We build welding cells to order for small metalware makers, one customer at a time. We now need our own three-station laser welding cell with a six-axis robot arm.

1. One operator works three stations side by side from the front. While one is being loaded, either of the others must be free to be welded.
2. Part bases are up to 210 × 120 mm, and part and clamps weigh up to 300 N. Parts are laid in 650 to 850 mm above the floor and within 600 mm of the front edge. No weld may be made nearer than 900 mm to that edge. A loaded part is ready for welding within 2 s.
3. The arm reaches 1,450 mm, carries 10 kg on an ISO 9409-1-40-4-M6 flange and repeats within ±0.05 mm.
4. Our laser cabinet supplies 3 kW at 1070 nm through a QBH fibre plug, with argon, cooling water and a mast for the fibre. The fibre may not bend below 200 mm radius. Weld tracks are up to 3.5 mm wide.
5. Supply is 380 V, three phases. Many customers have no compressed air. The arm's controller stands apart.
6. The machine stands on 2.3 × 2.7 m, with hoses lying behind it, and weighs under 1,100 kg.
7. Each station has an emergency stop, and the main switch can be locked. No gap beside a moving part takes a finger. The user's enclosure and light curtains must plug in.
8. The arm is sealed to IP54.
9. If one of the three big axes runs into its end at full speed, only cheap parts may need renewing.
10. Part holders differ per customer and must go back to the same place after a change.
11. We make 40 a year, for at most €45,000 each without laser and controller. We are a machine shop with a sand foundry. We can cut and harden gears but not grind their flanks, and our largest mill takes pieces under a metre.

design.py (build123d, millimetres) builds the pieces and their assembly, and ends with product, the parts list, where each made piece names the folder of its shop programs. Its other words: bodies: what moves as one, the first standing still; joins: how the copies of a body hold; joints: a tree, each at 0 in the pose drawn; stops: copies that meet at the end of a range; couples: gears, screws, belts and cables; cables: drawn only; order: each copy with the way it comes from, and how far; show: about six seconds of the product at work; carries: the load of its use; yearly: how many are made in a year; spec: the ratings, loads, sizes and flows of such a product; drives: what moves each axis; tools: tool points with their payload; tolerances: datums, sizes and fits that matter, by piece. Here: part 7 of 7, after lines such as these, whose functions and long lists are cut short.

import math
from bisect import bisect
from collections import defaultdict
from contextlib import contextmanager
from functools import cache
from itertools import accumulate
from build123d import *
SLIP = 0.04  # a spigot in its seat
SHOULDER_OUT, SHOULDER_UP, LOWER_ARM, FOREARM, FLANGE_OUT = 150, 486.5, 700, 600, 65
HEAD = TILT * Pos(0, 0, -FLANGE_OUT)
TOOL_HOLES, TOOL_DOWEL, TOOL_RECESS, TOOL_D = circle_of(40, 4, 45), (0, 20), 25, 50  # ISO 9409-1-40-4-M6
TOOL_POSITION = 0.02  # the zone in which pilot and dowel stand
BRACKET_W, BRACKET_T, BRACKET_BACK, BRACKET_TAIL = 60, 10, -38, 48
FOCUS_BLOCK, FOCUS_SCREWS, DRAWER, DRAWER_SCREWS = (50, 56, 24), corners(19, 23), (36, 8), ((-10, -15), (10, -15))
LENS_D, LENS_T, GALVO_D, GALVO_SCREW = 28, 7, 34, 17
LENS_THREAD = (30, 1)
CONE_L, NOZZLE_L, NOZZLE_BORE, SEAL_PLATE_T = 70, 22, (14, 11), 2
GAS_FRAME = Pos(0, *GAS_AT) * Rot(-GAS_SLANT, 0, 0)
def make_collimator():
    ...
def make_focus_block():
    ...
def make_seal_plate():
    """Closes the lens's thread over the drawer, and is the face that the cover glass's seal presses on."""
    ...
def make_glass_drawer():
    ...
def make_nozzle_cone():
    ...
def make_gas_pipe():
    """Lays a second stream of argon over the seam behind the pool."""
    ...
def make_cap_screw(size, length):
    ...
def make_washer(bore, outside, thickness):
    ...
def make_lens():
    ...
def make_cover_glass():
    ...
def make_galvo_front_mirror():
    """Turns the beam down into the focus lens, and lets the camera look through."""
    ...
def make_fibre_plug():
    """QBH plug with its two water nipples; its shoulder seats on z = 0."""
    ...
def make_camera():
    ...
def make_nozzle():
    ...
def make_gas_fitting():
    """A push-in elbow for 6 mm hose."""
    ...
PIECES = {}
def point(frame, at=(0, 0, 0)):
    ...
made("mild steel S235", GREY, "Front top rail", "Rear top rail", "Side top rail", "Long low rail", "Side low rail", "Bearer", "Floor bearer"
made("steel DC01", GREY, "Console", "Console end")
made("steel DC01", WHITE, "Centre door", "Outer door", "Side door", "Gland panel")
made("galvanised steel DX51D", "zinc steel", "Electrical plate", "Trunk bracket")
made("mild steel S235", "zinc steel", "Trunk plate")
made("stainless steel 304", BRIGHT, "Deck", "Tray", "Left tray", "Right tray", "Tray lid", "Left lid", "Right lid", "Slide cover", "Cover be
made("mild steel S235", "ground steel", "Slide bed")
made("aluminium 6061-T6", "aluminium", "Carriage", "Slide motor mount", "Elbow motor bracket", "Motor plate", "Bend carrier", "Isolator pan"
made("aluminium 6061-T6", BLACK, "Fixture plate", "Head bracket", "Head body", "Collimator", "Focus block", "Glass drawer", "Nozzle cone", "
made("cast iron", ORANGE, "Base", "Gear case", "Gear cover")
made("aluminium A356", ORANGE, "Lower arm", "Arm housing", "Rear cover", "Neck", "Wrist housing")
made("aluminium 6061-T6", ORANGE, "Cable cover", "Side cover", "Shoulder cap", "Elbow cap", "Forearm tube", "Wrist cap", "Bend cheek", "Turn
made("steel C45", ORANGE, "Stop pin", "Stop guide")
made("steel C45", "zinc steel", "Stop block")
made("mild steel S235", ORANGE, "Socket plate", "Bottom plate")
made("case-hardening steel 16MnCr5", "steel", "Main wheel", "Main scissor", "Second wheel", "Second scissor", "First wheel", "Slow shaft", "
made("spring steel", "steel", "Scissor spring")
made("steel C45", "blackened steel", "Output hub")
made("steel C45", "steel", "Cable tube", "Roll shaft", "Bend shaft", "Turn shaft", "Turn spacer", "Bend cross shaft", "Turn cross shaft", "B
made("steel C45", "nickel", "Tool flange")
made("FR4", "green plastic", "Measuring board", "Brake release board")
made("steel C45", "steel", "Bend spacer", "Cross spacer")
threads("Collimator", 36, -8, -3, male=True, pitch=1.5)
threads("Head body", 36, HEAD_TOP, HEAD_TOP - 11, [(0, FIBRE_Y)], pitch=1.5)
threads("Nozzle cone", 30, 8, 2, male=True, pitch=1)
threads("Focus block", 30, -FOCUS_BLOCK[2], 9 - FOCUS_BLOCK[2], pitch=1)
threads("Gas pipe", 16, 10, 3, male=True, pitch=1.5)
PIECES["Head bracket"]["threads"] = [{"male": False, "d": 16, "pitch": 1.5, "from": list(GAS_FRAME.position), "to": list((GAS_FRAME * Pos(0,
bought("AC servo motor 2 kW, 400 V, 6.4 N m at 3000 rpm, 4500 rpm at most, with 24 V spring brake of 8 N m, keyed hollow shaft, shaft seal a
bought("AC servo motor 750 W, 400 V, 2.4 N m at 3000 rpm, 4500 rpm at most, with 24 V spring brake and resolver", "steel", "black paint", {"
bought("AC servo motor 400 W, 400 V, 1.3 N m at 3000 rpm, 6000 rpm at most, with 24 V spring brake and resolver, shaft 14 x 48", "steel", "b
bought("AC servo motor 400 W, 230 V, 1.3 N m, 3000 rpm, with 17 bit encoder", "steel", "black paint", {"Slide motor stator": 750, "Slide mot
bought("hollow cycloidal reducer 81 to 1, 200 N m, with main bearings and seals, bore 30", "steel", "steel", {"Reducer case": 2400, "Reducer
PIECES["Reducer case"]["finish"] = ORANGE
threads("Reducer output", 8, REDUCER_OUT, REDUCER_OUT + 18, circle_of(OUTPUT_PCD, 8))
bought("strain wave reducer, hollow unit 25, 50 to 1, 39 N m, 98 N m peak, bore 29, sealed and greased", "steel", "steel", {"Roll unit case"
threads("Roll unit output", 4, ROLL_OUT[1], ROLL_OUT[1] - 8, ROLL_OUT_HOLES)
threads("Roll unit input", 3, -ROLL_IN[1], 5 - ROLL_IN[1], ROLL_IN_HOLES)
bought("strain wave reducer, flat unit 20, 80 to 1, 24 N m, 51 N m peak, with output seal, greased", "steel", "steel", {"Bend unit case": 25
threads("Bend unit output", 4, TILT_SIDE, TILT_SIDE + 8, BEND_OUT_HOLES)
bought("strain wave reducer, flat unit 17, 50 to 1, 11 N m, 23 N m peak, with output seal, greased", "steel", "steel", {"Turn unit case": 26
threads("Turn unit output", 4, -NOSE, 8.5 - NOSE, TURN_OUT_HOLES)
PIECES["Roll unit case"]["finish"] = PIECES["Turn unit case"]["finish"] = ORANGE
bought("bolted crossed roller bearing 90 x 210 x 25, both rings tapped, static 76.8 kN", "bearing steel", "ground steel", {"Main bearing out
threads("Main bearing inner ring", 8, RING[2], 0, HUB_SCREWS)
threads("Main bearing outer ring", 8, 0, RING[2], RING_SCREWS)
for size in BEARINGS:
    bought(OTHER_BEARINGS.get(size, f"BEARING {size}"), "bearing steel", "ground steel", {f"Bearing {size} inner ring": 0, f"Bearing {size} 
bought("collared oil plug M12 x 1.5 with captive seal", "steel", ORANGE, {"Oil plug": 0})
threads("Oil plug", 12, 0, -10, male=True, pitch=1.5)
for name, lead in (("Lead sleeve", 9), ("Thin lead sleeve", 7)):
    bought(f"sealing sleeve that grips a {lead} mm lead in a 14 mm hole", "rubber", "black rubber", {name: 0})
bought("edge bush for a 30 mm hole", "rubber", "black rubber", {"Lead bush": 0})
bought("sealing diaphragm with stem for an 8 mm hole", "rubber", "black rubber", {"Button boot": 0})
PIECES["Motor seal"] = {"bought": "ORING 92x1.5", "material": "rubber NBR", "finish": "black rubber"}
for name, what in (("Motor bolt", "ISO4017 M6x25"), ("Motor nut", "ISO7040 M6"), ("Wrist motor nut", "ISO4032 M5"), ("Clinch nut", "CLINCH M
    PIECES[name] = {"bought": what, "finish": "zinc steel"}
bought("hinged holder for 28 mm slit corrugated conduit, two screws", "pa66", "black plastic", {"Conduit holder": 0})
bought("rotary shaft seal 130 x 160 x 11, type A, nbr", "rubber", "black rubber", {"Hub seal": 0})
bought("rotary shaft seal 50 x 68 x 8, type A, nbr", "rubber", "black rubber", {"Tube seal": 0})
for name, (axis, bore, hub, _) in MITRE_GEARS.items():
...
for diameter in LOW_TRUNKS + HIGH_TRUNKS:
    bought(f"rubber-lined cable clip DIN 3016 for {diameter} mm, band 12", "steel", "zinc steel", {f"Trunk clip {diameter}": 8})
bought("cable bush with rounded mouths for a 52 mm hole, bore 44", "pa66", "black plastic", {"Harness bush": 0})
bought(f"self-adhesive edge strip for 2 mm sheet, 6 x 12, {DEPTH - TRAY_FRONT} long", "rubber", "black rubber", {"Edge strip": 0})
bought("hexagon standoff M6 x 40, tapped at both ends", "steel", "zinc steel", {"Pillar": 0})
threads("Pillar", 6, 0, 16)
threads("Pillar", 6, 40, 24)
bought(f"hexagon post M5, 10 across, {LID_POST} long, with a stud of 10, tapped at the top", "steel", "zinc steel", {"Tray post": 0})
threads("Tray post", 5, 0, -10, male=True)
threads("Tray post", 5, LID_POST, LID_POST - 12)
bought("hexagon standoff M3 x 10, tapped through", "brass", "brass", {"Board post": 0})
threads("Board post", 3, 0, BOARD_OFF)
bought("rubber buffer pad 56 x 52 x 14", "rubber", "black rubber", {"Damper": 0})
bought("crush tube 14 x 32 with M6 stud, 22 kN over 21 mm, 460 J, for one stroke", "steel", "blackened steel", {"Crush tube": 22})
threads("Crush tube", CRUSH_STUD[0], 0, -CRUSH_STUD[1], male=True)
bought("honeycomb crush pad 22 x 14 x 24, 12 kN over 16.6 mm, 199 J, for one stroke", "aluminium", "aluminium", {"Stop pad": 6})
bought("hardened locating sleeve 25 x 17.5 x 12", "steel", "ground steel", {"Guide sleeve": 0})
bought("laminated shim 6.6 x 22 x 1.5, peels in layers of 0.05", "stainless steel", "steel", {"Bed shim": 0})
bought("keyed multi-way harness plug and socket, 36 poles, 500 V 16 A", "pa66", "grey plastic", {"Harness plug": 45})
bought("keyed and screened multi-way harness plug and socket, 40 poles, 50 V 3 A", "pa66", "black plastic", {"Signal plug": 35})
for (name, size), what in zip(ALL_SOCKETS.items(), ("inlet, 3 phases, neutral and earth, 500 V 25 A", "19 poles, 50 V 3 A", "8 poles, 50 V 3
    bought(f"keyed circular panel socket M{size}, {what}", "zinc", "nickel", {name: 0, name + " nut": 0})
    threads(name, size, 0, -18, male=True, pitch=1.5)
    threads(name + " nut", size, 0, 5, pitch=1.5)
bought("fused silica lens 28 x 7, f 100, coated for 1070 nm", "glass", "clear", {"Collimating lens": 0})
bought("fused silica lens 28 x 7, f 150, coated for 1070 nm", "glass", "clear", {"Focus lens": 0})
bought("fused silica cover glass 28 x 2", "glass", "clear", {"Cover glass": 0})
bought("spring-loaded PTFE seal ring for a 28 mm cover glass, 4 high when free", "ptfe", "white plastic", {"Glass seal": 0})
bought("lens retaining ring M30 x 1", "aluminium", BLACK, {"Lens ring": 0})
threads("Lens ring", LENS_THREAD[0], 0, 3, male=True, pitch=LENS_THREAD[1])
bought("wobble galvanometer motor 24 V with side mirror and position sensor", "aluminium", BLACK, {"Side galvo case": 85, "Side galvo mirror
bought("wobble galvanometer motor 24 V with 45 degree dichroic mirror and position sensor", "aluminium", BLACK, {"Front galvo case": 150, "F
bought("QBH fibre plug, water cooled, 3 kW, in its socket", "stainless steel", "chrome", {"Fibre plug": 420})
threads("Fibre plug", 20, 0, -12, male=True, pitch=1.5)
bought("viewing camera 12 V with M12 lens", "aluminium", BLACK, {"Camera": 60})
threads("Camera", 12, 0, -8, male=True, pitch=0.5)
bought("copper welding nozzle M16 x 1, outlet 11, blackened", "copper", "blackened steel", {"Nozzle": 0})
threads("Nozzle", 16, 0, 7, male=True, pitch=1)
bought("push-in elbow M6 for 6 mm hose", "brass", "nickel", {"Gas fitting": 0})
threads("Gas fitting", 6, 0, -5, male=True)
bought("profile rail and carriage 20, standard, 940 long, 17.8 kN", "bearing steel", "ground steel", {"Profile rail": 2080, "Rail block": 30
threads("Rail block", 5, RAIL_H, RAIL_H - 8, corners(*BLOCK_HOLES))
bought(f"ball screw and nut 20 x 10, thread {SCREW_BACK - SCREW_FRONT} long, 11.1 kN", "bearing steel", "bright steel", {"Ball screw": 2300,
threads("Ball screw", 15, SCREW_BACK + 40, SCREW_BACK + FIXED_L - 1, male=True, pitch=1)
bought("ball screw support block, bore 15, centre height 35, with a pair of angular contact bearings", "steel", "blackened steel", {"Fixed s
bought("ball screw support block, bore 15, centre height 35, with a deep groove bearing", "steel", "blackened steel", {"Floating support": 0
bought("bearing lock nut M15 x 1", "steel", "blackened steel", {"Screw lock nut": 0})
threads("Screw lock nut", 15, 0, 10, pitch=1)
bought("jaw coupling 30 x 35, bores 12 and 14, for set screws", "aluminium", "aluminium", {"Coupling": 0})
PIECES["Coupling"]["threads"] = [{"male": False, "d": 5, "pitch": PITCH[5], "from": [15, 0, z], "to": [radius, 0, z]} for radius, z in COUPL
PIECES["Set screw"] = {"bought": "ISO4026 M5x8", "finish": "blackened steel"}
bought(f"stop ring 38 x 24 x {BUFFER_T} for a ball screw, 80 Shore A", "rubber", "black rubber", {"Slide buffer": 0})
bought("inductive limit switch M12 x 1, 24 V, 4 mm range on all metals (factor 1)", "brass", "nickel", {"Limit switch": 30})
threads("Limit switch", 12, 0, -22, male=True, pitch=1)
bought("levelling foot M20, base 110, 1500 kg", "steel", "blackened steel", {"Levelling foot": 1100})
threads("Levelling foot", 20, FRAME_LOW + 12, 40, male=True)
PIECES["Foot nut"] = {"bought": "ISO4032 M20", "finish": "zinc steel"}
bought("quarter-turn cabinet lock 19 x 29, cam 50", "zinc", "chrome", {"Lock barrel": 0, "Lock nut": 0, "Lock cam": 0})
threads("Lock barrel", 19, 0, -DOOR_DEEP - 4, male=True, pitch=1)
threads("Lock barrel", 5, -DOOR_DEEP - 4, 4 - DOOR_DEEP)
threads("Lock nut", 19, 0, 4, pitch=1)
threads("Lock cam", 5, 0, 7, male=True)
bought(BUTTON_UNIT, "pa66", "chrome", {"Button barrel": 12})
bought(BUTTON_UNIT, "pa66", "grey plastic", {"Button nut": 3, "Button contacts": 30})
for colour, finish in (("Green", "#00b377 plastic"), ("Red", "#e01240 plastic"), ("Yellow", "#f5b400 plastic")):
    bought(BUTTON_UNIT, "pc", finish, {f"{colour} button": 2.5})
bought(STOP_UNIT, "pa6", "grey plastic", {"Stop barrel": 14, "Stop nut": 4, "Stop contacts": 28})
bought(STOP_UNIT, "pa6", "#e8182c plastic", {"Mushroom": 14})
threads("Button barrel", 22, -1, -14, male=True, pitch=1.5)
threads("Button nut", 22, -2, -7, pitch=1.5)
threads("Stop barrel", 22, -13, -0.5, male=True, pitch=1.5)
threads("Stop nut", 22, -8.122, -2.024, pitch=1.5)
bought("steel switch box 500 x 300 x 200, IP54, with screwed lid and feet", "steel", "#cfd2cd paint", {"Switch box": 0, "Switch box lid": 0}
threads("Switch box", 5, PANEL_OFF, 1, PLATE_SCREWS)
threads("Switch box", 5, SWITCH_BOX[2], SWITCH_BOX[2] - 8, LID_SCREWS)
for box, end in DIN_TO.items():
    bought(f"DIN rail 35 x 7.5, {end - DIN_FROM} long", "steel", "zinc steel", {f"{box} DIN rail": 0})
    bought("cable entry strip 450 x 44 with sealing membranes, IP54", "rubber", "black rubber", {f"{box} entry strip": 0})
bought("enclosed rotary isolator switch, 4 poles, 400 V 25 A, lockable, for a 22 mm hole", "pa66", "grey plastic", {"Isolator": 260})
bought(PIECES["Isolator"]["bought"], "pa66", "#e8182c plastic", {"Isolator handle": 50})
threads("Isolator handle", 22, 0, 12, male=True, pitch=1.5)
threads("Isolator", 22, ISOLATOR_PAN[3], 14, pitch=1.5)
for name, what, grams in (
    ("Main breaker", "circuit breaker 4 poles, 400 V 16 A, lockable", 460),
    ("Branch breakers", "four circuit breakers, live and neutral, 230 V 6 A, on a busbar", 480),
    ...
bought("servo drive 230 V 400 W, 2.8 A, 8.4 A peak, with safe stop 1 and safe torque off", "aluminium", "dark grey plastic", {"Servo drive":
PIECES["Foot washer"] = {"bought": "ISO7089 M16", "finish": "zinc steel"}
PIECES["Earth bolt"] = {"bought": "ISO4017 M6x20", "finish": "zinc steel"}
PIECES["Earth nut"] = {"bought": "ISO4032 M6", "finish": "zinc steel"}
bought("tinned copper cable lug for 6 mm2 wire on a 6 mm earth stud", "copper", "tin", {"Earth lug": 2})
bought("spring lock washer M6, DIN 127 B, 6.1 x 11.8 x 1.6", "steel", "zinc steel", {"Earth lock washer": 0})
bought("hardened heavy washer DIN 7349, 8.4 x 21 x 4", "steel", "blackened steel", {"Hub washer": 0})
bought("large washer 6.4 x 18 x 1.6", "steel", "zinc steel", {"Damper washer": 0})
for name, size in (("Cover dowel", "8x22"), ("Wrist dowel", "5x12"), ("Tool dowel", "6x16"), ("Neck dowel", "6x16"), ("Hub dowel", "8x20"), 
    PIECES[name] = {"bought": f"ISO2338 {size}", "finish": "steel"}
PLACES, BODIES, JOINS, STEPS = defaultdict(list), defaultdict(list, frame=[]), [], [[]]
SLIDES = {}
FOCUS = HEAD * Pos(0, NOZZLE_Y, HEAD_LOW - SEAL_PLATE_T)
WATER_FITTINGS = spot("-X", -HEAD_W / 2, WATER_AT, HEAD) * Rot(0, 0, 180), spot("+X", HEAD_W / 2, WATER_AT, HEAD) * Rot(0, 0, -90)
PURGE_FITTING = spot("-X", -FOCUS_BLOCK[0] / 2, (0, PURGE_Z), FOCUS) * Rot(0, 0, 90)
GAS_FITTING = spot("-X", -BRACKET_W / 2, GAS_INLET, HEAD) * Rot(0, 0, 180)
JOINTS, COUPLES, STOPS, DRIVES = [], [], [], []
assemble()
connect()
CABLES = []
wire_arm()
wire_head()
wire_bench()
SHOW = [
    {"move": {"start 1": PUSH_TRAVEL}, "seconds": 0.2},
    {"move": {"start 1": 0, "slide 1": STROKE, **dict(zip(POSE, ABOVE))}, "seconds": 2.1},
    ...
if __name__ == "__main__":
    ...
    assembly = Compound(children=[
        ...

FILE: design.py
        *[at * make_galvo_front_mirror() for at in PLACES["Front galvo mirror"]],  # Front galvo mirror
        *[at * make_collimator() for at in PLACES["Collimator"]],  # Collimator
        *[at * make_lens() for at in PLACES["Collimating lens"]],  # Collimating lens
        *[at * make_washer(LENS_D - 3, LENS_THREAD[0], 3) for at in PLACES["Lens ring"]],  # Lens ring
        *[at * make_fibre_plug() for at in PLACES["Fibre plug"]],  # Fibre plug
        *[at * make_camera() for at in PLACES["Camera"]],  # Camera
        *[at * make_lens() for at in PLACES["Focus lens"]],  # Focus lens
        *[at * make_seal_plate() for at in PLACES["Seal plate"]],  # Seal plate
        *[at * make_focus_block() for at in PLACES["Focus block"]],  # Focus block
        *[at * make_cap_screw(4, 25) for at in PLACES["Cap screw M4x25"]],  # Cap screw M4x25
        *[at * make_glass_drawer() for at in PLACES["Glass drawer"]],  # Glass drawer
        *[at * make_cover_glass() for at in PLACES["Cover glass"]],  # Cover glass
        *[at * make_washer(LENS_D - 4, LENS_D, 3.5) for at in PLACES["Glass seal"]],  # Glass seal
        *[at * make_nozzle_cone() for at in PLACES["Nozzle cone"]],  # Nozzle cone
        *[at * make_nozzle() for at in PLACES["Nozzle"]],  # Nozzle
        *[at * make_cap_screw(5, 50) for at in PLACES["Cap screw M5x50"]],  # Cap screw M5x50
        *[at * make_gas_pipe() for at in PLACES["Gas pipe"]],  # Gas pipe
        *[at * make_gas_fitting() for at in PLACES["Gas fitting"]],  # Gas fitting
    ])

product = {
    "name": "Three-station robotic laser welding cell",
    "yearly": 40,
    "pieces": PIECES,
    "bodies": dict(BODIES),
    "joins": JOINS,
    "joints": JOINTS,
    "stops": STOPS,
    "couples": COUPLES,
    "drives": DRIVES,
    "tools": [{"on": "Tool flange-1", "at": point(HEAD), "payload_kg": 10}],
    "tolerances": {  # pilot and dowel of ISO 9409-1
        "Tool flange": {"features": [{"at": [0, 0, 2 - FLANGE_OUT], "d": TOOL_RECESS, "position": TOOL_POSITION}, {"at": [*TOOL_DOWEL, 2 - FLANGE_OUT], "position": TOOL_POSITION}]},
        "Head bracket": {"features": [{"at": [0, 0, 2], "d": TOOL_RECESS - SLIP, "position": TOOL_POSITION}, {"at": [*TOOL_DOWEL, -BRACKET_T / 2], "position": TOOL_POSITION}]},
    },
    "cables": CABLES,
    "order": STEPS[0],
    "show": SHOW,
    "carries": [{"on": [f"Nest-{n}"], "newtons": 300} for n in SLIDES],
    "spec": {
        "grams": 956000,
        "volts": 380,
        "flows": [  # their valves are in the laser cabinet
            {"of": "argon", "bar": 0.5, "in": point(GAS_FITTING, (0, 18, 11)), "out": point(HEAD * GAS_FRAME, (0, 0, -111)), "bore": 2.5},
            {"of": "argon", "bar": 0.5, "in": point(PURGE_FITTING, (0, 18, 11)), "out": point(FOCUS, (0, 0, 3 - FOCUS_BLOCK[2] - CONE_L - NOZZLE_L)), "bore": 2.5},
            {"of": "water", "bar": 3, "in": point(WATER_FITTINGS[0], (0, 18, 11)), "out": point(WATER_FITTINGS[1], (0, 18, 11)), "bore": 2.5},
        ],
    },
}
